**Product: compact six-axis servo arm with a two-finger gripper**

**Who and why**
- Teaching labs, research groups and builders of small mobile robots need an arm that one person can carry, bolt down and program.
- We sell through dealers. They must be able to change a drive, a lead or a finger with hand tools.

**Goals and targets**
- Payload: 500 g out to full reach, in continuous pick-and-place.
- Reach: at least 600 mm from the base axis to the fingertips.
- Grips objects up to 60 mm wide.
- Base turns through at least 240°.
- Joint speed: 90°/s.
- Mass: at most 2.7 kg, because it also rides on battery vehicles.
- Folded, it fits a case of 480 × 160 × 230 mm.
- If power fails while it is folded, it comes to rest without damaging itself or its leads.

**Must fit**
- Host deck: four M4 screws on a 61 × 109 mm rectangle.
- Supply: 24 V, 60 W, through a 5.5/2.1 mm barrel plug.
- Data: Ethernet (RJ45) and USB-C.

**Environment**
- Dry indoor rooms with household dust. No washdown.

**Volume and cost**
- 400 a year.
- Works cost at most €1,200, for a list price near €2,900.

**Shop and suppliers**
- We have welding, sheet-metal work, CNC milling and turning, plastic and resin printing, painting and electronics assembly. Outside firms supply castings, mouldings, extrusions, gears, springs, rubber parts, circuit boards and surface treatment.

**Design reasoning**

## What full stretch asks of each joint

I lay the arm out for 661 mm from the shoulder to the middle of the finger pads.

- **Shoulder:** the payload asks 0.5 × 9.81 × 0.661 = 3.2 N m. The arm itself, about 1.3 kg centred near 360 mm, adds 4.6 N m. Total: 7.8 N m.
- **Elbow:** the payload at 391 mm asks 1.9 N m and the forearm about 1.7 N m. Total: 3.6 N m.
- **Forearm roll and wrist pitch:** 1.3 N m each, with the loaded gripper held out sideways.
- **Base:** no gravity load on a level deck. Swinging about 0.44 kg m² up to 90°/s in 0.3 s takes 2.3 N m.
- **Tool roll:** little, since the load lies on its axis.

## Layout choices

| Question | Chosen | Rejected, and why |
|---|---|---|
| Drives | Bus servos with steel spur gears | Strain-wave actuators: seven at some €300 come to €2,100, against €1,200 for the whole arm |
| Folding | Forearm above the upper arm | Forearm beside it, 68 mm off to clear the fork: 54 + 68 + 72 = 194 mm wide at least, against 160, unless the gripper is first turned on edge; and the load twists the upper arm |
| Base support | Crossed roller ring | Hanging the arm on the servo's shaft, 10 mm deep in its case: 7.8 / 0.010 = 780 N on its bearings |
| Shoulder | Fork with an idler opposite the servo | One-sided arm: sideways loads reach the servo's shaft alone |
| Links | 20 × 40 slotted profile | 20 × 20 profile: the pitch servos are 40 mm deep, so every side plate would need a 10 mm jog |

The forearm axis lies 40 mm above the upper arm's. When folded, the wrist bracket reaches 17.5 mm below its axis and the shoulder servo 19 mm above its own. Anything under 36.5 mm would collide.

## Servos: where price and mass bite

Two large servos (3.3 N m rated, 10 N m stall) drive base and shoulder. Five small ones (1.7 and 5 N m) do the rest. Roll and wrist stay within their rating. Shoulder and elbow lift the payload at full stretch, but not continuously.

Servos rated for that load would weigh, in proportion to torque, 425 g instead of 180 g at the shoulder and 163 g instead of 77 g at the elbow. That takes the arm from 2.37 to 2.70 kg before any bracket grows. Shoulder and elbow must get such servos all the same, sized again for the weight they add.

## Base: one part sets the height

The 70 × 81 × 5 mm roller ring carries the tipping moment. If the base servo were also bolted rigidly, ring and servo would both fix the hub's height and fight. So the servo's case stands on a cross of 0.5 mm spring steel, stiff against torque and soft along the axis. I estimate 50 N of thrust for a 0.2 mm height error, still to be tested.

A lug under the turntable runs in a groove and stops it at ±138°, so the lead can pass through on a service loop without a slip ring.

## Fork, beams and roll joint

Each pitch joint has a servo horn on one side and an MR106 bearing on the other. Two dowels in that horn carry the torque and fit only one way, so a refitted link keeps its zero.

The upper beam sits in a 12 mm deep socket, held by two M5 screws. At the elbow and wrist, flat plates close a box round the seam between beam and servo.

The forearm turns on a spindle in two ball bearings 18.6 mm apart. Bending of 3.3 N m puts 3.3 / 0.0186 = 177 N on each. The spindle's dowels slide in the horn, so the servo gives torque only.

## A gripper that spares the shoulder

Each 100 g at 600 mm costs the shoulder 0.6 N m. Cage, frame and fingers are therefore nylon, and the guide rods are hollow.

A double crank and two links move both jaws. At the least favourable crank angle each slider gets 1.7 / (2 × 0.0253) = 34 N. Friction in the bushes may leave 20 N. Holding 500 g between rubber pads takes about 5 N per jaw at a friction coefficient of 0.5.

## Pieces at 400 a year

One mould at some €8,000 would add €20 to each of the first year's arms, so nothing is moulded or cast.

| Pieces | Material | Process | What it asks of the shape |
|---|---|---|---|
| Base plate, turntable, stop bar, brackets, fork, pedestal, forearm hub, bearing carrier, crank, sliders | Aluminium 6061-T6 | Milled | Pocket corners for a 6 mm cutter |
| Drum, turntable hub, idlers, roll housing, spindle, tool hub | Aluminium 6061-T6 | Turned | Related seats cut in one chucking where they can be reached |
| Beams | Aluminium 6063-T6 | Sawn extrusion, ends milled | Socketed ends skimmed by 0.2 mm on the faces that must fit |
| Retainer, side and clamp plates | Aluminium 5052-H32 | Laser-cut | Flat, 2 mm |
| Servo mount | Stainless spring steel 301 | Laser-cut | Flat |
| Links | Stainless steel 304 | Laser-cut, reamed | Small pilot holes |
| Cage, frame, fingers | PA12 | Sintered | Inserts or reamed holes where fit matters |
| Pads | NBR | Die-cut | Flat |
| Controller board | FR4, four layers | Etched, assembled | Outline wraps round the base servo |

Servos, bearings, rods, bushes, slot nuts, dowels and screws are bought.

## Leads and loss of power

One three-wire lead serves the base servo. A chain of six more runs from the board through the other servos, partly in the beams' slots, with free loops at the joints. The 12 mm holes through hub and turntable pass a servo plug.

Brakes would add mass at the joints, so there are none. Raised, the arm would then come down on hands below it, so the shoulder and elbow servos need brakes that close when power goes, yet can be released by hand if someone is trapped; whether forearm roll, wrist and jaws do too has to be tested. Without brakes the folded arm sinks about 19° onto a rubber foot under the elbow. An angled plug beside the foot and a notch in the fork keep the leads from being crushed.

## Assembly and repair

1. Servo mount and board go on the base plate. The drum, with ring, hub, base servo, turntable and shoulder bracket, is built upside down and lowered over them.
2. The base servo is screwed fast last, from below, where its horn has put it.
3. Upper arm, forearm, wrist and gripper are built on the bench. At each pitch joint the idler pin goes in first, then dowels, then horn screws.

Fingers come off from the front. The forearm-roll servo slides out backward after three screws and two plugs. The base servo needs the arm off its host.

## Check against the brief

- **Payload 500 g, continuous at full reach:** missed. Full stretch is a short, slow lift. Continuous holding is estimated out to 270 mm from the base axis, with the forearm within 20° of plumb.
- **Reach 600 mm:** met, 676 mm.
- **Grip 60 mm:** met, 67 mm.
- **Base 240°:** met, 270°.
- **Speed 90°/s:** missed when loaded at full stretch, where the shoulder holds 7.8 N m and a 0.3 s ramp adds 2.3 N m: 10.1 against 10 at stall. The stronger shoulder servo must exceed that at 90°/s. To be tested elsewhere.
- **Mass 2.7 kg:** met as drawn, 2.37 kg. Stronger servos and brakes take it past 2.7 kg: will the buyer accept that for the full payload?
- **Folded case 480 × 160 × 230 mm:** met, 428 × 144 × 195 mm, and about 206 mm high once sunk.
- **Power loss when folded:** to be tested. Without brakes the deck must reach some 260 mm behind the base axis for the foot to land on. The forearm also drops through its 3.5 mm gap, wrist bracket onto shoulder servo, so a pad must go between them unless the elbow's brake holds it up. From a raised pose the arm also sinks, with whatever it holds, so safety there is missed.
- **Mounting:** met, four countersunk holes for M4 on 61 × 109 mm, as the host deck asks.
- **Plugs:** not shown yet. The drum has openings for barrel plug, RJ45 and USB-C, but the board's sockets are not drawn. They must be placed, and each plug's way home through its opening checked.
- **24 V, 60 W:** to be tested. All seven servos at rated torque and speed give 24 W of mechanical power, which needs about 42% efficiency beside the controller's 3.3 W. The stronger servos make it 34 W and 60%, and more with the current that holds the brakes open.
- **Dry indoor use:** to be tested for dust, since the frame is open and the guide rods lie bare. It is not splash-proof.
- **Dealer repair:** to be tested. Hex keys and pliers should do, but a new servo needs its zero stored again.
- **Cost €1,200:** not costed. Spur-gear servos, stock profile, flat plates and the absence of moulds serve it.

The arm itself has no stop button, so a latching emergency-stop button comes with it, in a supply lead with a 5.5/2.1 mm socket and plug. Its contact breaks the 24 V at up to 5 A. Button and lead are not drawn, nor counted in the 2.37 kg. Without brakes, pressing it lets a raised arm sink.

## Too weak at full stretch, and free to fall

Brakes and stronger servos are not in the model that follows, and both hold up its release. Only 3.5 mm lies between the shoulder servo and the folded wrist bracket, so the forearm's 40 mm offset must then be worked out again, with folded size and cost.

design.py (build123d, millimetres) builds the pieces and their assembly, and ends with product, the parts list, where each made piece names the folder of its shop programs. Its other words: bodies: what moves as one, the first standing still; joins: how the copies of a body hold; joints: a tree, each at 0 in the pose drawn; loops: pins that close a linkage; cables: drawn only; order: each copy with the way it comes from, and how far; show: about six seconds of the product at work; stands: false if it is held, hung or bolted down; mounted: what a wall, door or bench holds; yearly: how many are made in a year; spec: the ratings, loads, sizes and flows of such a product; drives: what moves each axis; tools: tool points with their payload. Part 1 of 3:

FILE: design.py
import math
from collections import namedtuple

from build123d import *


# ---------------------------------------------------------------- holes and fasteners
Holes = namedtuple("Holes", "at way d depth kind", defaults=["plain"])  # kind: plain, flat, sunk, ream, blind ream, tap, blind tap
UP, DOWN, LEFT, RIGHT, BACK, FRONT = (0, 0, 1), (0, 0, -1), (1, 0, 0), (-1, 0, 0), (0, 1, 0), (0, -1, 0)
PITCH = {2.5: 0.45, 3: 0.5, 4: 0.7, 5: 0.8}
CLEAR = {2.5: 2.7, 3: 3.4, 4: 4.5, 5: 5.5}
SINK = {3.4: 6.8, 4.5: 9}  # countersinks for ISO 10642 heads, by clearance hole
RUN_OUT = 4  # pitches of core hole under a blind thread
REAM_STOCK, REAM_RUN_OUT = 0.2, 0.5  # what the drill leaves for a reamer, and how far it runs ahead in a blind hole
LEAD, SEAT_LEAD = 0.4, 0.3  # lead-in chamfers: on shafts and large bores, on small seats
POCKET_R = 3.2  # inside corners that a 6 mm cutter leaves
PIN_PRESS, PIN_SLIP = 0.02, 0.03  # reamers under and over size, for ground pins
BASED = (Align.CENTER, Align.CENTER, Align.MIN)


def ring(radius, angles, z=0):
    return [(radius * math.cos(math.radians(a)), radius * math.sin(math.radians(a)), z) for a in angles]


def both(values):
    return [sign * v for v in values for sign in (-1, 1)]


def at_z(points, z):
    return [(p[0], p[1], z) for p in points]


# ---------------------------------------------------------------- axes
TABLE_Z = 58  # top of the turntable
SHOULDER_Z = 107
UPPER_ARM = 270
ELBOW_OFFSET = 40
FOREARM = 212  # elbow to wrist, along the roll axis
ROLL_Z = SHOULDER_Z + ELBOW_OFFSET
WRIST_Y = UPPER_ARM - FOREARM
ROLL_SETBACK = 18  # elbow axis to the face of the J4 servo
WRIST_REACH = 61  # wrist axis to the face of the J6 servo

# ---------------------------------------------------------------- servos: output along z, front face at z = 0
Servo = namedtuple("Servo", "near far width depth corner horn_d horn_gap horn_h screw circle")
BIG = Servo(19, 41, 30, 40, 3, 26, 1, 5.5, 3, 10)
SMALL = Servo(11, 29, 20, 36, 1.5, 19.9, 0.5, 4.5, 2.5, 7.5)
DUAL = SMALL._replace(depth=40)  # its rear cover takes the idler's pin
SHAFT_D, SHAFT_L, CASE_THREAD = 6, 10, 5.5
GEAR_COVER, REAR_COVER, SEAM = 15, 4, 0.4
SMALL_MOUNT = [(26, 0), (20.5, -7), (20.5, 7)]
BIG_MOUNT = [(x, y) for x in (-6, 30) for y in both([6.5])]
BIG_HORN_ANGLES = range(0, 360, 60)
HORN_ANGLES = range(45, 360, 90)
SPARE_ANGLES = range(0, 360, 90)
SMALL_HORN_ANGLES = (*HORN_ANGLES, 90, 270)
# Each horn has two reamed holes. Dowels in them carry the torque, and fit one way only, so that a joint keeps its zero
BIG_DOWELS, SMALL_DOWELS = ring(BIG.circle, (210, 330)), [(SMALL.circle, 0, 0), (-7, 0, 0)]
UPRIGHT_DOWELS = [(-y, x, 0) for x, y, _ in SMALL_DOWELS]  # of a servo that stands upright
DOWEL_L, SHORT_DOWEL_L, LONG_DOWEL_L, DOWEL_PROUD = 10, 8, 12, 1.5  # they stand as proud as the screws' heads, to be drawn with pliers
REAR_SOCKET_D, REAR_SOCKET, REAR_THREAD = 6, 2.5, 6  # in the rear cover, in line with the output
STUB_D, STUB_L = 4, 3.5
BIG_CASE_SCREWS, BIG_CASE_HEAD, PANEL_SEAM = [(x, y) for x in (-15, 17, 37) for y in both([11])], 4.4, 13.5
SMALL_CASE_SCREWS, SMALL_CASE_HEAD = [(x, y) for x in (-8, 26) for y in both([7])], 3
PLUG_W, PLUG_T, PLUG_IN, PLUG_OUT, PLUG_KEY = 10, 4.5, 5, 2.5, (3, 0.8)
# Without power the arm sinks onto a rubber foot under the elbow; the plug beside it is angled, and lies lower
ANGLED_OUT, ANGLED_LEAD, REST_D, REST_H, REST_Y = 4.5, 2.5, 10, 6, 4.5
SOCKET_FROM_REAR, PLUG_GRIP = 8, 0.04
BIG_SOCKETS, BIG_SOCKET_DEPTH = (22, 34), 14
FIN_COUNT, FIN_PITCH, FIN_W, FIN_L = 4, 3, 1.2, 5

# ---------------------------------------------------------------- bearings: bore, inner ring, outer ring's bore, outside, width
Bearing = namedtuple("Bearing", "bore inner outer d width")
BASE_BEARING = Bearing(70, 74, 77, 81, 5)  # crossed roller ring RAU7005
ROLL_BEARING = Bearing(25, 27.2, 29.8, 32, 4)  # 6705
NOSE_BEARING = Bearing(17, 18.6, 21.4, 23, 4)  # 6703
IDLER_BEARING = Bearing(6, 7.2, 8.8, 10, 3)  # MR106
RACE_PLAY = 0.1
# One ring of each ball bearing is pressed, and the other slides
RACE_PRESS, RACE_SLIP = 0.01, 0.02
RACE_NIP = 0.15  # the base bearing slides on, and both rings stand proud, so that their flanges clamp them
RACE_FLOAT = 0.3  # room along the axis beside a ring that only carries radial load

# ---------------------------------------------------------------- base
PLATE_T, PLATE_W, PLATE_L, PLATE_CORNER, PLATE_BLEND = 4, 75, 122, 6, 12
SPIGOT_H, SPIGOT_PLAY, NEST_PLAY = 1, 0.05, 0.3
FLOOR_Z = PLATE_T + SPIGOT_H
# The J1 servo hangs on its horn, which the hub centres. A spring steel cross under its case takes the torque,
# and gives way along the axis (250 N/mm), so that the crossed roller ring alone sets the hub's height
MOUNT_T, MOUNT_W, MOUNT_ARMS, MOUNT_X, MOUNT_SPINE, MOUNT_END, MOUNT_BLEND = 0.5, 7, (12, -20), 33, 21, -34, 2
MOUNT_PAD, MOUNT_ROOM, MOUNT_KEY_D = 29, 1.5, 7
J1_FACE = FLOOR_Z + MOUNT_T + BIG.depth
DRUM_R, DRUM_H, DRUM_WALL = 54, TABLE_Z - PLATE_T, 2
FOOT_R, FOOT_H = 56, 0.5
FLANGE_R, FLANGE_H = 48, 11  # inner flange that takes the screws
RIM_R = DRUM_R - DRUM_WALL
TOOTH_W, TOOTH_H = 6, 4  # at the back of the rim; with the bar it backs up the end stop
# A lug under the turntable runs in a groove of the drum, and stops it while the lead is still clear of the J1 servo
STOP_ANGLE, STOP_R, LUG_W, LUG_ARC, GROOVE_W, GROOVE_DEPTH, LUG_GAP = 138, 49, 4, 5, 5, 2.5, 0.3
GROOVE_ARC = STOP_ANGLE + LUG_ARC - math.degrees((GROOVE_W - LUG_W) / 2 / STOP_R)
TABLE_R, TABLE_T, TABLE_BOSS = 51.6, 3, 1.5
RACE_Z = TABLE_Z - TABLE_T - TABLE_BOSS - BASE_BEARING.width
DECK_LOW, DECK_TOP = RACE_Z - PLATE_T + RACE_NIP, DRUM_H - TABLE_T - 0.4
LIP_R = 39
RETAINER_R, RETAINER_T = 47.5, 2
HUB_FLANGE, PILOT_D, PILOT_H = 2, 10, 2
HUB_Z, HUB_H = RACE_Z - HUB_FLANGE, HUB_FLANGE + BASE_BEARING.width - RACE_NIP
HUB_RECESS = J1_FACE + BIG.horn_h - HUB_Z
TABLE_H = TABLE_T + TABLE_BOSS
HEAD_ROOM_D, HEAD_ROOM = 28, 2  # under the turntable, for the heads of the horn's screws
LUG_Z = PLATE_T + DECK_TOP - GROOVE_DEPTH + LUG_GAP - (TABLE_Z - TABLE_H)
CABLE_Y, CABLE_HOLE, CABLE_D = 27.5, 12, 3  # the lead's servo plug passes the holes; the grommet is split, and goes round the lead afterwards
GROMMET_BORE, GROMMET_D, GROMMET_LIP, GROMMET_L, GROMMET_SLIT = 6, 15, 1.2, TABLE_Z - HUB_Z, 0.4
BAR_W, BAR_T, BAR_FROM, BAR_TO, BAR_STEP, BAR_RELIEF = 8, 5, 28, 55, 46, 1.5

DRUM_SCREWS = ring(51, (0, 50, 130, 180, 240, 300))  # uneven, so that the ports face one way only
RETAINER_SCREWS = ring(43.5, range(0, 360, 60))
TABLE_SCREWS = [(x, y, 0) for x in both([22]) for y in both([8])]
TABLE_DOWELS = [(x, 0, 0) for x in both([22])]
BAR_SCREWS = [(0, -32.5), (0, -39.5)]
BOARD_SCREWS = [(-33, 28), (33, 28), (-29, -30), (29, -30)]
J1_SCREWS = [(y, -x, 0) for x, y in BIG_MOUNT]
MOUNT_SCREWS = [(x, y) for x in both([MOUNT_X]) for y in MOUNT_ARMS]

FOOT_HOLES = Holes([(x, y, PLATE_T) for x in both([30.5]) for y in both([54.5])], DOWN, CLEAR[4], PLATE_T, "sunk")
PLATE_DRUM_HOLES = Holes(DRUM_SCREWS, UP, CLEAR[3], PLATE_T, "sunk")
PLATE_KEY_HOLES = Holes(J1_SCREWS, UP, MOUNT_KEY_D, PLATE_T)
PLATE_MOUNT_HOLES = Holes(at_z(MOUNT_SCREWS, FLOOR_Z), DOWN, 3, FLOOR_Z, "tap")
MOUNT_FOOT_HOLES = Holes(at_z(MOUNT_SCREWS, MOUNT_T), DOWN, CLEAR[3], MOUNT_T)
MOUNT_SERVO_HOLES = Holes(J1_SCREWS, UP, CLEAR[3], MOUNT_T)
PLATE_BOARD_HOLES = Holes(at_z(BOARD_SCREWS, FLOOR_Z), DOWN, 2.5, FLOOR_Z, "tap")
DRUM_FOOT_HOLES = Holes(DRUM_SCREWS, UP, 3, 7, "blind tap")
DRUM_DECK_HOLES = Holes(at_z(RETAINER_SCREWS, DECK_TOP), DOWN, 3, DECK_TOP - DECK_LOW, "tap")
RETAINER_HOLES = Holes(RETAINER_SCREWS, UP, CLEAR[3], RETAINER_T)
HUB_HORN_HOLES = Holes([(y, -x, HUB_H) for x, y, _ in ring(BIG.circle, BIG_HORN_ANGLES)], DOWN, CLEAR[3], HUB_H - HUB_RECESS)
HUB_HORN_DOWEL = Holes([(y, -x, HUB_H) for x, y, _ in BIG_DOWELS[:1]], DOWN, 3 - PIN_PRESS, HUB_H - HUB_RECESS, "ream")
HUB_DOWEL_HOLES = Holes(at_z(TABLE_DOWELS, HUB_H), DOWN, 3.1, HUB_H, "ream")  # they only clock it
HUB_TABLE_HOLES = Holes(at_z(TABLE_SCREWS, HUB_H), DOWN, 4, HUB_H, "tap")
HUB_CABLE_HOLE = Holes([(0, CABLE_Y, HUB_H)], DOWN, CABLE_HOLE, HUB_H)
TABLE_HOLES = Holes(at_z(TABLE_SCREWS, TABLE_H), DOWN, CLEAR[4], TABLE_H)
TABLE_DOWEL_HOLES = Holes(at_z(TABLE_DOWELS, TABLE_H), DOWN, 3 - PIN_PRESS, TABLE_H, "ream")
TABLE_CABLE_HOLE = Holes([(0, CABLE_Y, TABLE_H)], DOWN, CABLE_HOLE, TABLE_H)
TABLE_BAR_HOLES = Holes(at_z(BAR_SCREWS, TABLE_H), DOWN, 2.5, TABLE_H, "tap")
BAR_HOLES = Holes(at_z(BAR_SCREWS, BAR_T), DOWN, CLEAR[2.5], BAR_T)

# The controller board lies round the J1 servo, and comes out downward on the base plate
SPACER_D, SPACER_H = 5, 4
BOARD_R, BOARD_T, BOARD_FRONT, BOARD_GAP, BOARD_CORNER = 47.3, 1.6, -34, 1, 2
BOARD_Z = FLOOR_Z + SPACER_H
BOARD_TOP = BOARD_Z + BOARD_T
BOARD_HOLES = Holes(at_z(BOARD_SCREWS, BOARD_T), DOWN, CLEAR[2.5], BOARD_T)
RJ45_FRONT = DRUM_R - 1  # nearly flush, so that a finger reaches the plug's latch
RJ45_PEGS = Holes([(x, RJ45_FRONT - 10.9, BOARD_T) for x in both([5.71])], DOWN, 3.25, BOARD_T)  # for an HR911105A socket
BUS_HEADERS = [(-38.8, -17), (-40.5, -4)]
PORT_EDGE, PORT_TONGUE = 40, 10  # the edge steps back beside the RJ45 socket, so that the plugs go right home
# Ports: x, height of the middle over the board, width, height, corner
PORT_RJ45 = (0, 2, 2 * PORT_TONGUE + 1, 26, 2.6)  # open at the foot, so that the drum drops over the socket
PORT_POWER = (-19.5, 6.5, 12, 12, 5.9)  # for the plug of a 5.5/2.1 barrel socket
PORT_USB = (19.5, 1.6, 13, 7.5, 2.6)  # for the overmould of a USB-C plug
PORTS = (PORT_RJ45, PORT_POWER, PORT_USB)

# ---------------------------------------------------------------- shoulder
AXIS_H = SHOULDER_Z - TABLE_Z
J2_FACE = -31
BRACKET_H, BRACKET_FLOOR, BRACKET_FRONT, BRACKET_SIDE = 66, 4, -17.5, 36
BAY_FRONT, BAY_END, BAY_CORNER = -BIG.width / 2 - 0.1, J2_FACE + BIG.depth, 5.2
WELL = (BAY_END + 4, 31)
BRACKET_STEP, FRONT_WALL_H, TOE_H, TOE_DEPTH = 2.5, 61, 2, 1.5
VENT = (-17, 22, 27, 3)  # from x, to x, height, width
PEDESTAL_W, PEDESTAL_H, PEDESTAL_BODY, PEDESTAL_EARS, PEDESTAL_EAR_T, PEDESTAL_CORNER = 20, 9, (-11, 34), (-17, 45), 2.5, 3
PEDESTAL_SCREWS = [(x, y) for x in (-14, 41) for y in both([5])]
COLLAR_D, COLLAR_H = 10, 0.5
PEDESTAL_PILOT_D, PEDESTAL_PILOT_H = 8, 2
# An idler is screwed to its cheek on the bench, and clears what it passes by a horn's gap. The pin goes in last, and slides in the bearing
IDLER_D, IDLER_T, IDLER_LIP_D, IDLER_PILOT_D, IDLER_PILOT_H, IDLER_GAP = 20, 4, 8.4, 10, 2, DUAL.horn_gap
IDLER_PIN_L, IDLER_PIN_HEAD, IDLER_PIN_THREAD = IDLER_T + IDLER_GAP + REAR_SOCKET, (8, 2.5), 5
IDLER_X = BRACKET_SIDE + PEDESTAL_H + COLLAR_H + IDLER_GAP
FORK_H, CHEEK_T, FORK_CORNER, CHEEK_LEAD = 29, 4, 4, 1
FORK_EYE_D, FORK_MOUTH, FORK_HORN_ANGLES = 13, (4, 10), (0, 180, 240, 300)  # the eye opens toward the nose: half widths at the axis and at the nose
FORK_IN = (J2_FACE - BIG.horn_h, IDLER_X + IDLER_T)
FORK_OUT = (FORK_IN[0] - CHEEK_T, FORK_IN[1] + CHEEK_T)
FORK_WEB, FORK_KNEE, FORK_SEAT, FORK_END, FORK_END_W, FORK_BLEND = 28, 31, 38, 50, 52, 5.2
SOCKET_PLAY, SOCKET_RELIEF, RELIEF_INSET = 0.1, 5, 1.5  # the socket's corners are drilled out
FORK_CABLE_X, FORK_CABLE_Z, FORK_CABLE_D = 30, 7, 8
# A notch under the web passes over the J2 servo's upper lead as the arm sinks onto its foot
FORK_NOTCH_X, FORK_NOTCH_END, FORK_NOTCH_H = (-25, -3), 36, 4.5

BRACKET_FLOOR_HOLES = Holes(TABLE_SCREWS, UP, CLEAR[4], BRACKET_FLOOR)
BRACKET_DOWEL_HOLES = [Holes([p], UP, 3 + play, BRACKET_FLOOR, "ream") for p, play in zip(TABLE_DOWELS, (PIN_SLIP, 0.1))]  # one locates, the other only clocks
BRACKET_SERVO_HOLES = Holes([(WELL[0], y, AXIS_H - x) for x, y in BIG_MOUNT], RIGHT, CLEAR[3], WELL[0] - BAY_END)
BRACKET_KEY_HOLES = Holes([(BRACKET_SIDE, y, AXIS_H - x) for x, y in BIG_MOUNT], RIGHT, 6.2, BRACKET_SIDE - WELL[1])
BRACKET_PEDESTAL_HOLES = Holes([(BRACKET_SIDE, y, AXIS_H - x) for x, y in PEDESTAL_SCREWS], RIGHT, 2.5, BRACKET_SIDE - WELL[1], "tap")
# The pilots of pedestal and J2 servo are reamed in line
BRACKET_PEDESTAL_PILOT = Holes([(BRACKET_SIDE, 0, AXIS_H)], RIGHT, PEDESTAL_PILOT_D, BRACKET_SIDE - WELL[1], "ream")
BRACKET_SERVO_PILOT = Holes([(WELL[0], 0, AXIS_H)], RIGHT, REAR_SOCKET_D - PIN_PRESS, WELL[0] - BAY_END, "ream")
PEDESTAL_HOLES = Holes(at_z(PEDESTAL_SCREWS, PEDESTAL_EAR_T), DOWN, CLEAR[2.5], PEDESTAL_EAR_T)
PEDESTAL_SOCKET = Holes([(0, 0, PEDESTAL_H + COLLAR_H)], DOWN, REAR_SOCKET_D, REAR_SOCKET, "flat")
PEDESTAL_PIN_HOLE = Holes([(0, 0, PEDESTAL_H + COLLAR_H - REAR_SOCKET)], DOWN, 4, PEDESTAL_H + COLLAR_H - REAR_SOCKET + PEDESTAL_PILOT_H, "tap")
IDLER_HOLES = Holes(ring(SMALL.circle, HORN_ANGLES, IDLER_T), DOWN, SMALL.screw, IDLER_T, "tap")

# ---------------------------------------------------------------- links: 20 series profile, slot 6, core bores for M5
PROFILE_W, PROFILE_H, PROFILE_CORNER, CORE_D = 40, 20, 1.5, 4.2
CORE_X = (PROFILE_W - PROFILE_H) / 2
SLOT_W, SLOT_LIP, SLOT_CAVITY, SLOT_KNEE, SLOT_DEPTH = 6.2, 1.5, 11, 3.3, 6.1
VOID = [(3, 8.2), (3, 6), (6.1, 2.9)]
SKIM, SKIM_RUN_OUT = 0.2, 0.5  # an end that goes into a socket is milled under the extrusion's smallest size
TENON_W, TENON_H = PROFILE_W - 2 * SKIM, PROFILE_H - 2 * SKIM
SOCKET_W, SOCKET_H = TENON_W + SOCKET_PLAY, TENON_H + SOCKET_PLAY
SHEET_T = 2
CLIP_L, CLIP_BARB, CLIP_DEPTH, CLIP_MOUTH, SLOT_MIDDLE = 10, 0.5, 5.6, 2.2, 3.6  # clips hold the leads in the slots
UPPER_CLIPS, FORE_CLIPS = (105, 163), (143, 161)
# Stations along a link, from the joint's axis
STATIONS = (33.5, 41.5)
PLATE_NOSE, PLATE_END, PLATE_BITE, CLAMP_L = 7, 45.5, 11.5, 19
CLAMP_FROM, CLAMP_W = PLATE_END - CLAMP_L, PROFILE_W + 2 * SHEET_T
NUT_L, NUT_W, NUT_T, NUT_NOSE = 14, 8, 2.5, (5.8, 1)
NUT_AT, NUT_PITCH = sum(STATIONS) / 2, STATIONS[1] - STATIONS[0]
UPPER_PROFILE_L = UPPER_ARM - SMALL.far - FORK_SEAT
UPPER_TENON_L, FORE_TENON_L = FORK_END - FORK_SEAT + SKIM_RUN_OUT, CLAMP_L + SKIM_RUN_OUT

SIDE_SERVO_HOLES = Holes(at_z(SMALL_MOUNT, SHEET_T), DOWN, CLEAR[2.5], SHEET_T)
SIDE_SLOT_HOLES = Holes([(x, 0, SHEET_T) for x in STATIONS], DOWN, CLEAR[3], SHEET_T)
CLAMP_HOLES = Holes([(x - CLAMP_FROM, y, SHEET_T) for x in STATIONS for y in both([CORE_X])], DOWN, CLEAR[3], SHEET_T)
PROFILE_END_HOLES = Holes([(x, 0, 0) for x in both([CORE_X])], BACK, 5, 12, "blind tap")
FORK_HORN_HOLES = Holes([(FORK_OUT[0], -y, -x) for x, y, _ in ring(BIG.circle, FORK_HORN_ANGLES)], LEFT, CLEAR[3], CHEEK_T)
FORK_DOWEL_HOLES = Holes([(FORK_OUT[0], -y, -x) for x, y, _ in BIG_DOWELS], LEFT, 3 - PIN_PRESS, CHEEK_T, "ream")
FORK_IDLER_HOLES = Holes([(FORK_OUT[1], x, y) for x, y, _ in ring(SMALL.circle, [*HORN_ANGLES, *SPARE_ANGLES])], RIGHT, CLEAR[2.5], CHEEK_T)
FORK_IDLER_EYE = Holes([(FORK_OUT[1], 0, 0)], RIGHT, IDLER_PILOT_D, CHEEK_T, "ream")
FORK_CABLE_HOLES = Holes([(x, FORK_END, FORK_CABLE_Z) for x in both([FORK_CABLE_X])], FRONT, FORK_CABLE_D, FORK_END - FORK_WEB + FORK_BLEND, "flat")
FORK_WEB_HOLES = Holes([(x, FORK_SEAT, 0) for x in both([CORE_X])], FRONT, CLEAR[5], FORK_SEAT - FORK_WEB)
FORK_RELIEFS = Holes([(x, FORK_END, z) for x in both([PROFILE_W / 2 - RELIEF_INSET]) for z in both([PROFILE_H / 2 - RELIEF_INSET])], FRONT, SOCKET_RELIEF, FORK_END - FORK_SEAT, "flat")

# ---------------------------------------------------------------- elbow and wrist brackets: origin on the pitch axis
YOKE_T, YOKE_W = 3, 36  # wall; width over the flanges beside the roll servo
CHEEK_IN = DUAL.depth / 2 + DUAL.horn_h
CHEEK_OUT = CHEEK_IN + YOKE_T
EYE_D, HORN_HOLE = 6, 21
ELBOW_FACE = -ROLL_SETBACK - YOKE_T
ELBOW_TOP, ELBOW_SHELF, ELBOW_STEP = ELBOW_OFFSET + SMALL.far, 30, (15.5, 19)
ELBOW_FLANGE = (-12, -7, 15)  # rear edge of the flange at the top, at the shelf, and below it
ELBOW_BLEND, ELBOW_THROAT, ELBOW_FILLET = 6, 7.5, 5.2  # throat and fillet carry the cheeks
ELBOW_CHEEK_LOW, ELBOW_LOBE = -4, 10.5
WRIST_FACE = -WRIST_REACH - YOKE_T
WRIST_KNEE, WRIST_LOBE, WRIST_TOP, WRIST_LOW, WRIST_CREST = -18, 13, 32, -17.5, -56
WRIST_WINDOW, WRIST_FILLET, WRIST_TIE = (-43, -24, -6, 8), 6.2, (-54, 24)
CARRIER_W, CARRIER_T, CARRIER_CORNER = 35, 5, 3
CARRIER_RING = CARRIER_T - ROLL_BEARING.width
CARRIER_LIP = CARRIER_RING - RACE_FLOAT  # the horn places the tool hub, and the outer ring follows it
CARRIER_SCREWS = [(x, y) for x in both([12]) for y in both([14.5])]
CARRIER_HOLES = Holes(at_z(CARRIER_SCREWS, CARRIER_T), DOWN, CLEAR[2.5], CARRIER_T)


def yoke_holes(face, height):
    """The front of a bracket: horn, servo screws, screws of the bearing carrier."""
    return (Holes([(0, face, height)], BACK, HORN_HOLE, YOKE_T),
            Holes([(y, face, height + x) for x, y in SMALL_MOUNT], BACK, CLEAR[2.5], YOKE_T),
            Holes([(x, face, height + y) for x, y in CARRIER_SCREWS], BACK, 2.5, YOKE_T + 1, "tap"))


Cheek = namedtuple("Cheek", "side screws others eye")


def cheek_holes(side, points, d, kind="plain"):
    """Through a cheek, where a horn on that side has them."""
    return Holes([(side * CHEEK_OUT, -side * p[0], -p[1]) for p in points], (-side, 0, 0), d, YOKE_T, kind)


def cheeks(side):
    """The horn's cheek on that side, with dowels, and the idler's opposite, with spare holes."""
    return (Cheek(side, cheek_holes(side, ring(SMALL.circle, SMALL_HORN_ANGLES), CLEAR[2.5]),
                  cheek_holes(side, SMALL_DOWELS, 2.5 - PIN_PRESS, "ream"), cheek_holes(side, [(0, 0)], EYE_D)),
            Cheek(-side, cheek_holes(-side, ring(SMALL.circle, HORN_ANGLES), CLEAR[2.5]),
                  cheek_holes(-side, ring(SMALL.circle, SPARE_ANGLES), CLEAR[2.5]), cheek_holes(-side, [(0, 0)], IDLER_PILOT_D, "ream")))


ELBOW_HOLES, WRIST_HOLES = yoke_holes(ELBOW_FACE, ELBOW_OFFSET), yoke_holes(WRIST_FACE, 0)
ELBOW_CHEEKS, WRIST_CHEEKS = cheeks(1), cheeks(-1)
ELBOW_RELIEF = Holes([(0, ELBOW_FACE, ELBOW_OFFSET)], BACK, 29, 0.5, "flat")  # clears the turning ring of the roll bearing
WRIST_TIE_HOLES = {side: Holes([(side * CHEEK_OUT, *WRIST_TIE)], (-side, 0, 0), 3, CHEEK_OUT - SMALL.width / 2, "flat") for side in (-1, 1)}

# ---------------------------------------------------------------- forearm roll: z forward, y up, origin on the elbow bracket's front
# The spindle runs in two ball bearings, between the bracket and the housing's lip. Two dowels that slide in the horn turn it,
# so that the servo gives torque only
ROLL_Y = UPPER_ARM + ELBOW_FACE
ROLL_D, HORN_SEAT_D, ROLL_NECK, ROLL_WALL = 26.4, 20, 24, 4.5
HOUSING_T, HOUSING_L, HOUSING_LIP, END_PLAY = 7, ROLL_NECK - 0.4, 0.9, 0.1
NECK_SEAM_Z, NECK_SEAM_W, NECK_SEAM_D = 19, 0.5, ROLL_D - 2 * SEAM
DRIVE_GAP, SPINDLE_D, SPINDLE_BORE, SPINDLE_COLLAR, NOSE_PILOT = 0.4, 20, 5, 0.6, 1.5
SPINDLE_SEAT, SPINDLE_L = SMALL.horn_h - YOKE_T + DRIVE_GAP, ROLL_NECK + NOSE_PILOT
NOSE_Z = HOUSING_L - HOUSING_LIP - END_PLAY - NOSE_BEARING.width
NOSE_SCREWS, NOSE_DOWEL = [(x, y) for x in both([4.2]) for y in both([3.6])], [(0, 6)]
ROLL_L = ROLL_WALL + CLAMP_L
FORE_END_Y = ROLL_Y - ROLL_NECK - ROLL_WALL
FORE_PROFILE_L = FORE_END_Y - WRIST_Y - SMALL.far
HOUSING_HOLES = Holes(at_z(CARRIER_SCREWS, HOUSING_T), DOWN, CLEAR[2.5], HOUSING_T)
SPINDLE_DRIVE_HOLES = Holes(at_z(UPRIGHT_DOWELS, SPINDLE_SEAT), UP, 2.5 - PIN_PRESS, SHORT_DOWEL_L / 2, "blind ream")
SPINDLE_NOSE_HOLES = Holes(at_z(NOSE_SCREWS, SPINDLE_L), DOWN, 3, 8, "blind tap")
SPINDLE_NOSE_DOWEL = Holes(at_z(NOSE_DOWEL, SPINDLE_L), DOWN, 2.5 - PIN_PRESS, SHORT_DOWEL_L - ROLL_WALL + NOSE_PILOT, "blind ream")
ROLL_NOSE_SEAT = Holes([(0, 0, 0)], UP, NOSE_BEARING.bore + SPIGOT_PLAY, NOSE_PILOT, "flat")
ROLL_NOSE_HOLES = Holes(at_z(NOSE_SCREWS, ROLL_WALL), DOWN, CLEAR[3], ROLL_WALL - NOSE_PILOT, "sunk")
ROLL_DOWEL_HOLE = Holes(at_z(NOSE_DOWEL, ROLL_WALL), DOWN, 2.5 + PIN_SLIP, ROLL_WALL - NOSE_PILOT, "ream")
ROLL_SIDE_HOLES = [Holes([(side * CLAMP_W / 2, 0, ROLL_WALL + s - CLAMP_FROM) for s in STATIONS], (-side, 0, 0), CLEAR[3], (CLAMP_W - SOCKET_W) / 2) for side in (-1, 1)]

# ---------------------------------------------------------------- tool hub: z forward, y up, origin on the rear face
HUB_TAIL = 0.8  # behind the bearing
HUB_SETBACK = YOKE_T + CARRIER_RING - HUB_TAIL  # from the servo's face
HORN_SEAT = SMALL.horn_h - HUB_SETBACK
TOOL_HUB_L, TOOL_PILOT_D, TOOL_PILOT_H, TOOL_BORE = 7.8, 8, 2, 5
TOOL_Y = WRIST_Y - WRIST_REACH - HUB_SETBACK
TOOL_HUB_HOLES = Holes(ring(SMALL.circle, HORN_ANGLES, TOOL_HUB_L), DOWN, CLEAR[2.5], TOOL_HUB_L - HORN_SEAT)
TOOL_DOWEL_HOLES = Holes(at_z(UPRIGHT_DOWELS, TOOL_HUB_L), DOWN, 2.5 - PIN_PRESS, TOOL_HUB_L - HORN_SEAT, "ream")

# ---------------------------------------------------------------- gripper: z forward, y up, origin on the tool hub's face
# Cage, frame and fingers are sintered nylon and the rods are hollow: each gram here weighs on elbow and shoulder
CAGE_W, CAGE_LOW, CAGE_TOP, CAGE_L, CAGE_WALL, CAGE_BACK, CAGE_SEAT = 30, -16, 35, 37, 3.5, 5.5, 3
CAGE_FLANGE, CAGE_CORNER, CAGE_RECESS_D, STRUT_W, NOOK_R = 6.5, 2, 22, 3, 0.6
LIMITER_D, LIMITER_FLANGE = 4, (6, 0.5)  # brass sleeves, so that the cage's screws clamp metal on metal
CAGE_SLOT = (3.4, 2.6)  # the pilot centres the cage; one dowel clocks it in this slot, and the other has room
FRAME_T, FRAME_TOP, FRAME_LOW, FRAME_CROWN, FRAME_CHIN = 9, 44, -24, 15, (12, 20)
FRAME_X, BLOCK_X, BLOCK_Y, FRAME_BLEND = 72, 63, 16, 6.5
WING_SWEEP, BLOCK_L = (15, 8), 33  # the wings turn forward at 45 degrees: outside, inside
CELL_AF, CELL_ROW, CELL_COLUMN, CELL_FIRST, CELL_LAST, CELL_RIM = 9.4, 11, 9.5, 16, 55, 2.5
CELL_COLUMNS, CELL_ROWS = range(5), range(-2, 4)
CELL_LEAST = 6  # scraps of cells at the rim are left solid
NOTCH_X, NOTCH_W, NOTCH_DEPTH = 12, 2.5, 2.5
NEST_DEPTH, PANEL_W, PANEL_Y, PANEL_DEPTH = 5, 23, (-13, 32), 1.5
ROD_D, ROD_BORE, ROD_Y, ROD_AHEAD, SLIT_W = 6, 4, 7, 26, 1  # ahead of the frame's rear face
CLAMP_Y, CLAMP_DEPTH, TAPPING_D, TAPPING_CORE, TAPPING_CLEAR = 12.8, 17, 2.9, 2.3, 3.2
FRAME_SCREWS = [(x, y) for y in (39, -18.5) for x in both([6])]
FRAME_SEAT, FRAME_HEAD_D, INSERT_D, INSERT_L = 5.5, 6.5, 4, 5
GRIP_FACE = CAGE_L + NEST_DEPTH
CRANK_R, CRANK_T, CRANK_BOSS, CRANK_HUB_D, CRANK_END_D, CRANK_BLEND, CRANK_OPEN = 20, 3, 2.5, 22, 8, 4, 15
LINK_L, LINK_W, LINK_T, PIN_D, PIN_L, PIN_HEAD, PIN_THREAD = 28, 8, 2, 4, 2.2, (6, 1.8), 4
CRANK_Z = GRIP_FACE + SMALL.horn_h
LINK_Z = CRANK_Z + CRANK_T + CRANK_BOSS
SLIDER_Z, SLIDER_W, SLIDER_H, SLIDER_L = LINK_Z + PIN_L, 26, 28, 20.8
SLIDER_SOCKET, SLIDER_SOCKET_DEPTH = ((12.5, 24), (-12, 12)), 6.5  # the finger's tenon sits in its mouth
SLIDER_POCKET, SLIDER_POCKET_DEPTH = ((6, 20), (3.2, 12.4)), 12  # from behind, between the bushes
SLIDER_ROD = CAGE_L + ROD_AHEAD - SLIDER_Z
BUSH_D, BUSH_L, BUSH_FLANGE, BUSH_PRESS, BUSH_PLAY = 8, 5, (12, 1), 0.03, 0.04  # one in each end of a bore, for a guide 28 long
JAW_X, PAD_T, PAD_L, PAD_CORNER = 35, 1.5, 30, 1
FINGER_L, FINGER_TIP, FINGER_ROOT, FINGER_WALL, FINGER_RIB, FINGER_NOSE = 47, 7, 8, 3, 2.5, 4
FINGER_SCREWS = [(9, y) for y in both([6.5])]  # from the front, between the ribs, so that a finger comes off in place
FINGER_TENON, FINGER_PLAY = 1.5, 0.2
TOE_IN = 0.3  # degrees, by which play and the rods' bending splay a jaw that grips
STROKE = JAW_X - PAD_T
CRANK_PIN = ring(CRANK_R, [CRANK_OPEN])[0]
SLIDER_PIN_X = CRANK_PIN[0] + math.sqrt(LINK_L**2 - CRANK_PIN[1] ** 2)
LINK_OPEN = -math.degrees(math.asin(CRANK_PIN[1] / LINK_L))
SHUT_X = SLIDER_PIN_X - STROKE
CRANK_SHUT = math.degrees(math.acos((SHUT_X**2 + CRANK_R**2 - LINK_L**2) / (2 * SHUT_X * CRANK_R)))

CAGE_HORN_HOLES = Holes(ring(SMALL.circle, HORN_ANGLES, CAGE_SEAT), DOWN, LIMITER_D, CAGE_SEAT)
CAGE_PILOT_HOLE = Holes([(0, 0, 0)], UP, TOOL_PILOT_D, CAGE_SEAT, "ream")
CAGE_DOWEL_HOLE = Holes(UPRIGHT_DOWELS[1:], UP, 3.2, CAGE_SEAT)
CAGE_INSERT_HOLES = Holes(at_z(FRAME_SCREWS, CAGE_L), DOWN, INSERT_D, CAGE_FLANGE)
FRAME_SEATS = Holes(at_z(FRAME_SCREWS, FRAME_T), DOWN, FRAME_HEAD_D, FRAME_T - FRAME_SEAT, "flat")
FRAME_HOLES = Holes(at_z(FRAME_SCREWS, FRAME_SEAT), DOWN, CLEAR[3], FRAME_SEAT)
FRAME_SERVO_HOLES = Holes([(y, x, FRAME_T - PANEL_DEPTH) for x, y in SMALL_MOUNT], DOWN, CLEAR[2.5], FRAME_T - PANEL_DEPTH - NEST_DEPTH)
FRAME_ROD_HOLES = [Holes([(side * FRAME_X, y, ROD_AHEAD) for y in both([ROD_Y])], (-side, 0, 0), ROD_D, FRAME_X - BLOCK_X, "ream") for side in (-1, 1)]
FRAME_CLAMP_HOLES = Holes([(x, y, BLOCK_L) for x in both([(FRAME_X + BLOCK_X) / 2]) for y in both([CLAMP_Y])], DOWN, TAPPING_CLEAR, BLOCK_L - ROD_AHEAD)
FRAME_CLAMP_CORES = Holes(at_z(FRAME_CLAMP_HOLES.at, ROD_AHEAD), DOWN, TAPPING_CORE, CLAMP_DEPTH - FRAME_CLAMP_HOLES.depth, "flat")
CRANK_HORN_HOLES = Holes(ring(SMALL.circle, HORN_ANGLES, CRANK_T), DOWN, CLEAR[2.5], CRANK_T)
CRANK_DOWEL_HOLES = Holes(at_z(UPRIGHT_DOWELS, CRANK_T), DOWN, 2.5 - PIN_PRESS, CRANK_T, "ream")
CRANK_EYE = Holes([(0, 0, CRANK_T)], DOWN, EYE_D, CRANK_T)
CRANK_PIN_HOLES = Holes(ring(CRANK_R, (0, 180), CRANK_T + CRANK_BOSS), DOWN, 3, CRANK_T + CRANK_BOSS, "tap")
LINK_HOLES = Holes([(0, 0, LINK_T), (LINK_L, 0, LINK_T)], DOWN, PIN_D, LINK_T, "ream")
SLIDER_BUSH_HOLES = Holes([(SLIDER_W, y, SLIDER_ROD) for y in both([ROD_Y])], RIGHT, BUSH_D, SLIDER_W, "ream")
SLIDER_PIN_HOLE = Holes([(SLIDER_PIN_X - JAW_X, 0, 0)], UP, 3, 5, "blind tap")
SLIDER_FINGER_HOLES = Holes(at_z(FINGER_SCREWS, SLIDER_L), DOWN, 3, SLIDER_L - SLIDER_POCKET_DEPTH, "tap")
FINGER_HOLES = Holes(at_z(FINGER_SCREWS, FINGER_ROOT), DOWN, CLEAR[3], FINGER_ROOT)


# ---------------------------------------------------------------- features
def mouth(point, way):
    """A place whose z points along way."""
    return Plane(origin=point, z_dir=way).location


def bore(*groups):
    """Cuts groups of holes into the piece that is being built."""
    for holes in groups:
        with Locations(*[mouth(p, holes.way) for p in holes.at]):
            Cylinder(holes.d / 2, holes.depth, align=BASED, mode=Mode.SUBTRACT)
            if holes.kind == "sunk":
                Cone(SINK[holes.d] / 2, holes.d / 2, (SINK[holes.d] - holes.d) / 2, align=BASED, mode=Mode.SUBTRACT)
            if holes.kind == "blind tap":
                Cylinder((holes.d - PITCH[holes.d]) / 2, holes.depth + RUN_OUT * PITCH[holes.d], align=BASED, mode=Mode.SUBTRACT)
            if holes.kind == "blind ream":
                Cylinder(round(holes.d - REAM_STOCK, 1) / 2, holes.depth + REAM_RUN_OUT, align=BASED, mode=Mode.SUBTRACT)


def block(xs, ys, zs, mode=Mode.ADD):
    with Locations(tuple(sum(span) / 2 for span in (xs, ys, zs))):
        Box(*[abs(b - a) for a, b in (xs, ys, zs)], mode=mode)


def disc(d, z0, z1, mode=Mode.ADD):
    with Locations((0, 0, z0)):
        Cylinder(d / 2, z1 - z0, align=BASED, mode=mode)


def outline(corners, plane=Plane.XY):
    """A face through corners (u, v) or (u, v, radius), on a plane."""
    with BuildSketch() as sketch:
        with BuildLine():
            Polyline(*[c[:2] for c in corners], close=True)
        make_face()
        for u, v, radius in (c for c in corners if len(c) == 3):
            fillet(sketch.vertices().sort_by_distance((u, v, 0))[0], radius)
    return plane * sketch.sketch


def window(us, vs, radius, plane=Plane.XY):
    return outline([(us[0], vs[0], radius), (us[1], vs[0], radius), (us[1], vs[1], radius), (us[0], vs[1], radius)], plane)


def turned(section):
    """Revolves a section of (radius, z) corners."""
    revolve(outline(section, Plane.XZ), Axis.Z)


def nose(d, tip, root):
    """The corners of a pilot or journal, from its chamfered tip to its root."""
    return [(d / 2 - SEAT_LEAD, tip), (d / 2, tip + math.copysign(SEAT_LEAD, root - tip)), (d / 2, root)]


def mirrored(half):
    """The corners of an outline that is the same on both sides of u = 0."""
    return [*half, *[(-c[0], *c[1:]) for c in reversed(half)]]


# ---------------------------------------------------------------- base
def plate_outline():
    with BuildSketch() as sketch:
        RectangleRounded(PLATE_W, PLATE_L, PLATE_CORNER)
        Circle(FOOT_R)
        fillet([v for v in sketch.vertices() if abs(math.hypot(v.X, v.Y) - FOOT_R) < 0.01 and abs(abs(v.X) - PLATE_W / 2) < 0.01], PLATE_BLEND)
    return sketch.sketch


def mount_relief():
    """Room for the cross to give way, between the pads under its feet."""
    spine, front, rear = MOUNT_SPINE / 2 + MOUNT_ROOM, MOUNT_ARMS[1] - MOUNT_W / 2 - MOUNT_ROOM, MOUNT_ARMS[0] + MOUNT_W / 2 + MOUNT_ROOM
    corners = [(spine, MOUNT_END - MOUNT_ROOM), (spine, front), (MOUNT_PAD, front), (MOUNT_PAD, rear)]
    return outline(mirrored([(*corner, POCKET_R) for corner in corners]), Plane.XY.offset(PLATE_T))


def make_base_plate():
    with BuildPart() as plate:
        extrude(plate_outline(), PLATE_T)
        disc(2 * FLANGE_R - SPIGOT_PLAY, PLATE_T, FLOOR_Z)
        extrude(mount_relief(), SPIGOT_H, dir=UP, mode=Mode.SUBTRACT)
        bore(FOOT_HOLES, PLATE_DRUM_HOLES, PLATE_KEY_HOLES, PLATE_MOUNT_HOLES, PLATE_BOARD_HOLES)
    return plate.part


def make_servo_mount():
    with BuildPart() as mount:
        with BuildSketch() as cross:
            add(window(both([MOUNT_SPINE / 2]), (MOUNT_END, MOUNT_ARMS[0]), MOUNT_BLEND))
            with Locations(*[(0, y) for y in MOUNT_ARMS]):
                SlotCenterToCenter(2 * MOUNT_X, MOUNT_W)
            fillet([v for v in cross.vertices() if abs(abs(v.X) - MOUNT_SPINE / 2) < 0.01 and v.Y > MOUNT_ARMS[1] - MOUNT_W], MOUNT_BLEND)
        extrude(amount=MOUNT_T)
        bore(MOUNT_FOOT_HOLES, MOUNT_SERVO_HOLES)
    return mount.part


def stop_arc(half_angle, width, z):
    """An arc with round ends, about the front of the base."""
    with BuildSketch(Plane.XY.offset(z)) as sketch:
        with BuildLine(mode=Mode.PRIVATE) as middle:
            CenterArc((0, 0), STOP_R, -90 - half_angle, 2 * half_angle)
        SlotArc(middle.wire(), width)
    return sketch.sketch


SEAT_R, SEAT_TOP = (BASE_BEARING.d + RACE_SLIP) / 2, DECK_LOW + BASE_BEARING.width - RACE_NIP
DRUM_INSIDE = [(FLANGE_R + LEAD, 0), (FLANGE_R, LEAD), (FLANGE_R, FLANGE_H), (RIM_R, FLANGE_H), (RIM_R, DECK_LOW),
               (SEAT_R + LEAD, DECK_LOW), (SEAT_R, DECK_LOW + LEAD), (SEAT_R, SEAT_TOP), (LIP_R, SEAT_TOP), (LIP_R, DECK_TOP)]
FOOT_BLEND = FOOT_R - DRUM_R - 0.2


def port_outline(port):
    x, height, w, h, corner = port
    z = BOARD_TOP - PLATE_T + height
    return window((x - w / 2, x + w / 2), (z - h / 2, z + h / 2), corner, Plane.XZ)


def make_drum():
    with BuildPart() as drum:
        turned([*DRUM_INSIDE, (RIM_R, DECK_TOP), (RIM_R, DRUM_H + TOOTH_H), (DRUM_R, DRUM_H + TOOTH_H), (DRUM_R, FOOT_H, FOOT_BLEND), (FOOT_R, FOOT_H), (FOOT_R, 0)])
        extrude(stop_arc(GROOVE_ARC, GROOVE_W, DECK_TOP), GROOVE_DEPTH, dir=DOWN, mode=Mode.SUBTRACT)
        # The rim is cut down to one tooth
        top, tooth = (DRUM_H, DRUM_H + TOOTH_H), TOOTH_W / 2
        block((-FOOT_R, -tooth), both([FOOT_R]), top, Mode.SUBTRACT)
        block((tooth, FOOT_R), both([FOOT_R]), top, Mode.SUBTRACT)
        block(both([tooth]), (-FOOT_R, 0), top, Mode.SUBTRACT)
        for port in PORTS:
            extrude(port_outline(port), FOOT_R, dir=BACK, mode=Mode.SUBTRACT)
        bore(DRUM_FOOT_HOLES, DRUM_DECK_HOLES)
    return drum.part


def make_retainer():
    with BuildPart() as retainer:
        disc(2 * RETAINER_R, 0, RETAINER_T)
        disc(2 * LIP_R, 0, RETAINER_T, Mode.SUBTRACT)
        bore(RETAINER_HOLES)
    return retainer.part


RACE_R, SHOULDER_R, HORN_R = (BASE_BEARING.bore - RACE_SLIP) / 2, BASE_BEARING.inner / 2, (BIG.horn_d + RACE_SLIP) / 2
HUB_SOCKET = [(HORN_R + LEAD, 0), (HORN_R, LEAD), (HORN_R, HUB_RECESS)]


def make_table_hub():
    with BuildPart() as hub:
        turned([(SHOULDER_R, 0), (SHOULDER_R, HUB_FLANGE), (RACE_R, HUB_FLANGE), (RACE_R, HUB_H - LEAD), (RACE_R - LEAD, HUB_H),
                (PILOT_D / 2 + LEAD, HUB_H), (PILOT_D / 2, HUB_H - LEAD), (PILOT_D / 2, HUB_RECESS), *reversed(HUB_SOCKET)])
        bore(HUB_HORN_HOLES, HUB_HORN_DOWEL, HUB_TABLE_HOLES, HUB_DOWEL_HOLES, HUB_CABLE_HOLE)
    return hub.part


PILOT_R = (PILOT_D - SPIGOT_PLAY) / 2

TABLE_UNDERSIDE = [(PILOT_R - LEAD, -PILOT_H), (PILOT_R, LEAD - PILOT_H), (PILOT_R, HEAD_ROOM), (HEAD_ROOM_D / 2, HEAD_ROOM), (HEAD_ROOM_D / 2, 0),
                   (SHOULDER_R, 0), (SHOULDER_R, TABLE_BOSS), (TABLE_R, TABLE_BOSS)]


def make_turntable():
    with BuildPart() as table:
        turned([(0, -PILOT_H), *TABLE_UNDERSIDE, (TABLE_R, TABLE_H - LEAD), (TABLE_R - LEAD, TABLE_H), (0, TABLE_H)])
        extrude(stop_arc(LUG_ARC, LUG_W, LUG_Z), TABLE_BOSS - LUG_Z, dir=UP)
        bore(TABLE_HOLES, TABLE_DOWEL_HOLES, TABLE_CABLE_HOLE, TABLE_BAR_HOLES)
    return table.part


def make_stop_bar():
    with BuildPart() as bar:
        extrude(window(both([BAR_W / 2]), (-BAR_TO, -BAR_FROM), 1), BAR_T, dir=UP)
        block(both([BAR_W]), (-BAR_TO, -BAR_STEP), (0, BAR_RELIEF), Mode.SUBTRACT)
        bore(BAR_HOLES)
    return bar.part


def board_outline():
    with BuildSketch() as sketch:
        Circle(BOARD_R)
        with Locations((0, BOARD_FRONT)):
            Rectangle(2 * DRUM_R, DRUM_R, align=(Align.CENTER, Align.MAX), mode=Mode.SUBTRACT)
        with Locations((0, BIG.near + BOARD_GAP)):
            Rectangle(BIG.width + 2 * BOARD_GAP, 2 * DRUM_R, align=(Align.CENTER, Align.MAX), mode=Mode.SUBTRACT)
        with Locations((0, PORT_EDGE)):
            Rectangle(2 * DRUM_R, DRUM_R, align=(Align.CENTER, Align.MIN), mode=Mode.SUBTRACT)
            Rectangle(2 * PORT_TONGUE, RJ45_FRONT - PORT_EDGE - BOARD_GAP, align=(Align.CENTER, Align.MIN))
        fillet([v for v in sketch.vertices() if abs(v.Y) > 1], BOARD_CORNER)
    return sketch.sketch


def make_board():
    with BuildPart() as board:
        extrude(board_outline(), BOARD_T)
        bore(BOARD_HOLES, RJ45_PEGS)
    return board.part


# ---------------------------------------------------------------- shoulder
def bracket_bays():
    """The servo's bay and the well beside it, both open to the top and the back."""
    plane, top = Plane.XZ.offset(-BAY_FRONT), BRACKET_H + 2 * BAY_CORNER
    return [window((J2_FACE - 2 * BAY_CORNER, BAY_END), (BRACKET_FLOOR, top), BAY_CORNER, plane), window(WELL, (BRACKET_FLOOR, top), BAY_CORNER, plane)]


def make_shoulder_bracket():
    with BuildPart() as bracket:
        block((J2_FACE, BRACKET_SIDE), (BRACKET_FRONT, BIG.width / 2), (0, BRACKET_H))
        for bay in bracket_bays():
            extrude(bay, 2 * BIG.width, dir=BACK, mode=Mode.SUBTRACT)
        block((BRACKET_SIDE - BRACKET_STEP, BRACKET_SIDE), (BRACKET_FRONT, BRACKET_FRONT + BRACKET_STEP), (0, BRACKET_H), Mode.SUBTRACT)
        block((J2_FACE, BRACKET_SIDE), (BRACKET_FRONT, BRACKET_FRONT + BRACKET_STEP), (FRONT_WALL_H, BRACKET_H), Mode.SUBTRACT)
        block((J2_FACE, BRACKET_SIDE), (BRACKET_FRONT, BRACKET_FRONT + TOE_DEPTH), (0, TOE_H), Mode.SUBTRACT)
        with BuildSketch(Plane.XZ.offset(-BRACKET_FRONT)):
            with Locations(((VENT[0] + VENT[1]) / 2, VENT[2])):
                SlotOverall(VENT[1] - VENT[0], VENT[3])
        extrude(amount=-BRACKET_STEP, mode=Mode.SUBTRACT)
        bore(BRACKET_FLOOR_HOLES, *BRACKET_DOWEL_HOLES, BRACKET_SERVO_HOLES, BRACKET_KEY_HOLES, BRACKET_PEDESTAL_HOLES, BRACKET_PEDESTAL_PILOT, BRACKET_SERVO_PILOT)
    return bracket.part


def make_pedestal():
    with BuildPart() as pedestal:
        extrude(window(PEDESTAL_EARS, both([PEDESTAL_W / 2]), PEDESTAL_CORNER), PEDESTAL_EAR_T, dir=UP)
        extrude(window(PEDESTAL_BODY, both([PEDESTAL_W / 2]), PEDESTAL_CORNER), PEDESTAL_H, dir=UP)
        disc(COLLAR_D, PEDESTAL_H, PEDESTAL_H + COLLAR_H)
        turned([(0, -PEDESTAL_PILOT_H), *nose(PEDESTAL_PILOT_D - RACE_SLIP, -PEDESTAL_PILOT_H, 0), (0, 0)])
        bore(PEDESTAL_HOLES, PEDESTAL_SOCKET, PEDESTAL_PIN_HOLE)
    return pedestal.part


IDLER_SEAT_R, IDLER_H = (IDLER_BEARING.d - RACE_PRESS) / 2, IDLER_T + IDLER_PILOT_H
IDLER_INSIDE = [(IDLER_SEAT_R + SEAT_LEAD, 0), (IDLER_SEAT_R, SEAT_LEAD), (IDLER_SEAT_R, IDLER_BEARING.width), (IDLER_LIP_D / 2, IDLER_BEARING.width), (IDLER_LIP_D / 2, IDLER_H)]
IDLER_PILOT = nose(IDLER_PILOT_D - RACE_SLIP, IDLER_H, IDLER_T)


def make_idler():
    with BuildPart() as idler:
        turned([*IDLER_INSIDE, *IDLER_PILOT, (IDLER_D / 2, IDLER_T), (IDLER_D / 2, LEAD), (IDLER_D / 2 - LEAD, 0)])
        bore(IDLER_HOLES)
    return idler.part


def fork_outline():
    tip, (horn, idler) = -FORK_H / 2, FORK_IN
    return outline([(FORK_OUT[0], tip), (horn - CHEEK_LEAD, tip), (horn, tip + CHEEK_LEAD), (horn, FORK_WEB, FORK_BLEND), (idler, FORK_WEB, FORK_BLEND), (idler, tip), (FORK_OUT[1], tip),
                    (FORK_OUT[1], FORK_KNEE, FORK_BLEND), (FORK_END_W / 2, FORK_END), (-FORK_END_W / 2, FORK_END), (FORK_OUT[0], FORK_KNEE, FORK_BLEND)], Plane.XY.offset(tip))


def fork_mouth():
    """The eye of the horn's cheek, which is open toward the nose."""
    (throat, lips), tip = FORK_MOUTH, -FORK_H / 2
    with BuildSketch(Plane.YZ.offset(FORK_OUT[0])) as sketch:
        add(outline([(0, -throat), (0, throat), (tip, lips), (-FORK_H, lips), (-FORK_H, -lips), (tip, -lips)]))
        Circle(FORK_EYE_D / 2)
    return sketch.sketch


def fork_side():
    half = FORK_H / 2
    return outline([(-half, -half, FORK_CORNER), (FORK_END, -half), (FORK_END, half), (-half, half, FORK_CORNER)], Plane.YZ)


def fork_notch():
    return window(FORK_NOTCH_X, (FORK_WEB - 2 * POCKET_R, FORK_NOTCH_END), POCKET_R, Plane.XY.offset(-FORK_H / 2))


def make_fork():
    with BuildPart() as fork:
        extrude(fork_outline(), FORK_H, dir=UP)
        extrude(fork_side(), FORK_OUT[1], both=True, mode=Mode.INTERSECT)
        extrude(fork_mouth(), CHEEK_T, dir=LEFT, mode=Mode.SUBTRACT)
        extrude(fork_notch(), FORK_NOTCH_H, dir=UP, mode=Mode.SUBTRACT)
        block(both([SOCKET_W / 2]), (FORK_SEAT, FORK_END), both([SOCKET_H / 2]), Mode.SUBTRACT)
        chamfer(fork.faces().sort_by(Axis.Y)[-1].inner_wires()[0].edges(), SEAT_LEAD)
        bore(FORK_RELIEFS, FORK_WEB_HOLES, FORK_CABLE_HOLES, FORK_HORN_HOLES, FORK_DOWEL_HOLES, FORK_IDLER_HOLES, FORK_IDLER_EYE)
    return fork.part


# ---------------------------------------------------------------- links
def profile_section():
    floor = SLOT_CAVITY / 2 - (SLOT_DEPTH - SLOT_KNEE)
    slot = outline(mirrored([(SLOT_W / 2, 0), (SLOT_W / 2, -SLOT_LIP), (SLOT_CAVITY / 2, -SLOT_LIP), (SLOT_CAVITY / 2, -SLOT_KNEE), (floor, -SLOT_DEPTH)]))
    void = outline(mirrored([*VOID, *[(u, -v) for u, v in reversed(VOID)]]))
    with BuildSketch(Plane.XZ) as sketch:
        RectangleRounded(PROFILE_W, PROFILE_H, PROFILE_CORNER)
        add(void, mode=Mode.SUBTRACT)
        for side in (-1, 1):
            for turn in (0, 180, -90 * side):
                add(Pos(side * CORE_X, 0) * Rot(Z=turn) * Pos(0, PROFILE_H / 2) * slot, mode=Mode.SUBTRACT)
        with Locations((-CORE_X, 0), (CORE_X, 0)):
            Circle(CORE_D / 2, mode=Mode.SUBTRACT)
    return sketch.sketch


def make_upper_profile():
    with BuildPart() as profile:
        extrude(profile_section(), UPPER_PROFILE_L, dir=BACK)
        for side in (-1, 1):
            block((side * TENON_W / 2, side * PROFILE_W), (0, UPPER_TENON_L), both([PROFILE_H]), Mode.SUBTRACT)
            block(both([PROFILE_W]), (0, UPPER_TENON_L), (side * TENON_H / 2, side * PROFILE_H), Mode.SUBTRACT)
        bore(PROFILE_END_HOLES)
    return profile.part


def make_fore_profile():
    with BuildPart() as profile:
        extrude(profile_section(), FORE_PROFILE_L, dir=BACK)
        for side in (-1, 1):
            block((side * TENON_W / 2, side * PROFILE_W), (FORE_PROFILE_L - FORE_TENON_L, FORE_PROFILE_L), both([PROFILE_H]), Mode.SUBTRACT)
    return profile.part


def make_side_plate():
    with BuildPart() as plate:
        block((PLATE_NOSE, PLATE_END), both([PROFILE_H / 2]), (0, SHEET_T))
        disc(2 * PLATE_BITE, 0, SHEET_T, Mode.SUBTRACT)
        bore(SIDE_SERVO_HOLES, SIDE_SLOT_HOLES)
    return plate.part


def make_clamp_plate():
    with BuildPart() as plate:
        extrude(window((0, CLAMP_L), both([CLAMP_W / 2]), 1), SHEET_T, dir=UP)
        bore(CLAMP_HOLES)
    return plate.part


# ---------------------------------------------------------------- elbow and wrist
def elbow_section():
    """Each side steps out from its flange to reach the horn or the idler."""
    inner, half, (under, over) = YOKE_W / 2 - YOKE_T, YOKE_W / 2, ELBOW_STEP
    side = outline([(inner, ELBOW_TOP), (inner, under), (CHEEK_IN, under, ELBOW_FILLET), (CHEEK_IN, -ELBOW_LOBE),
                    (CHEEK_OUT, -ELBOW_LOBE), (CHEEK_OUT, over, YOKE_T), (half, over), (half, ELBOW_TOP)])
    with BuildSketch(Plane.XZ) as sketch:
        add(side)
        mirror(about=Plane.YZ)
    return sketch.sketch


def elbow_plan():
    return outline(mirrored([(YOKE_W / 2, ELBOW_FACE, YOKE_T), (YOKE_W / 2, ELBOW_FLANGE[2])]))


def elbow_flange():
    (top, shelf, rear), knee = ELBOW_FLANGE, ELBOW_STEP[1]
    return outline([(ELBOW_FACE, knee), (-ELBOW_LOBE, knee, ELBOW_THROAT), (-ELBOW_LOBE, 0), (rear, 0), (rear, ELBOW_SHELF, 1), (shelf, ELBOW_SHELF, ELBOW_BLEND),
                    (top, ELBOW_TOP, 1), (ELBOW_FACE, ELBOW_TOP)], Plane.YZ)


def elbow_cheek():
    rear, knee = ELBOW_FLANGE[2], ELBOW_STEP[1]
    top = outline([(-ELBOW_LOBE, knee), (-ELBOW_LOBE, 0), (0, ELBOW_CHEEK_LOW), (rear, ELBOW_CHEEK_LOW, 1), (rear, knee)])
    with BuildSketch(Plane.YZ) as sketch:
        add(top)
        Circle(ELBOW_LOBE)
        fillet(sketch.vertices().sort_by_distance((ELBOW_LOBE, ELBOW_CHEEK_LOW, 0))[0], POCKET_R)
    return sketch.sketch
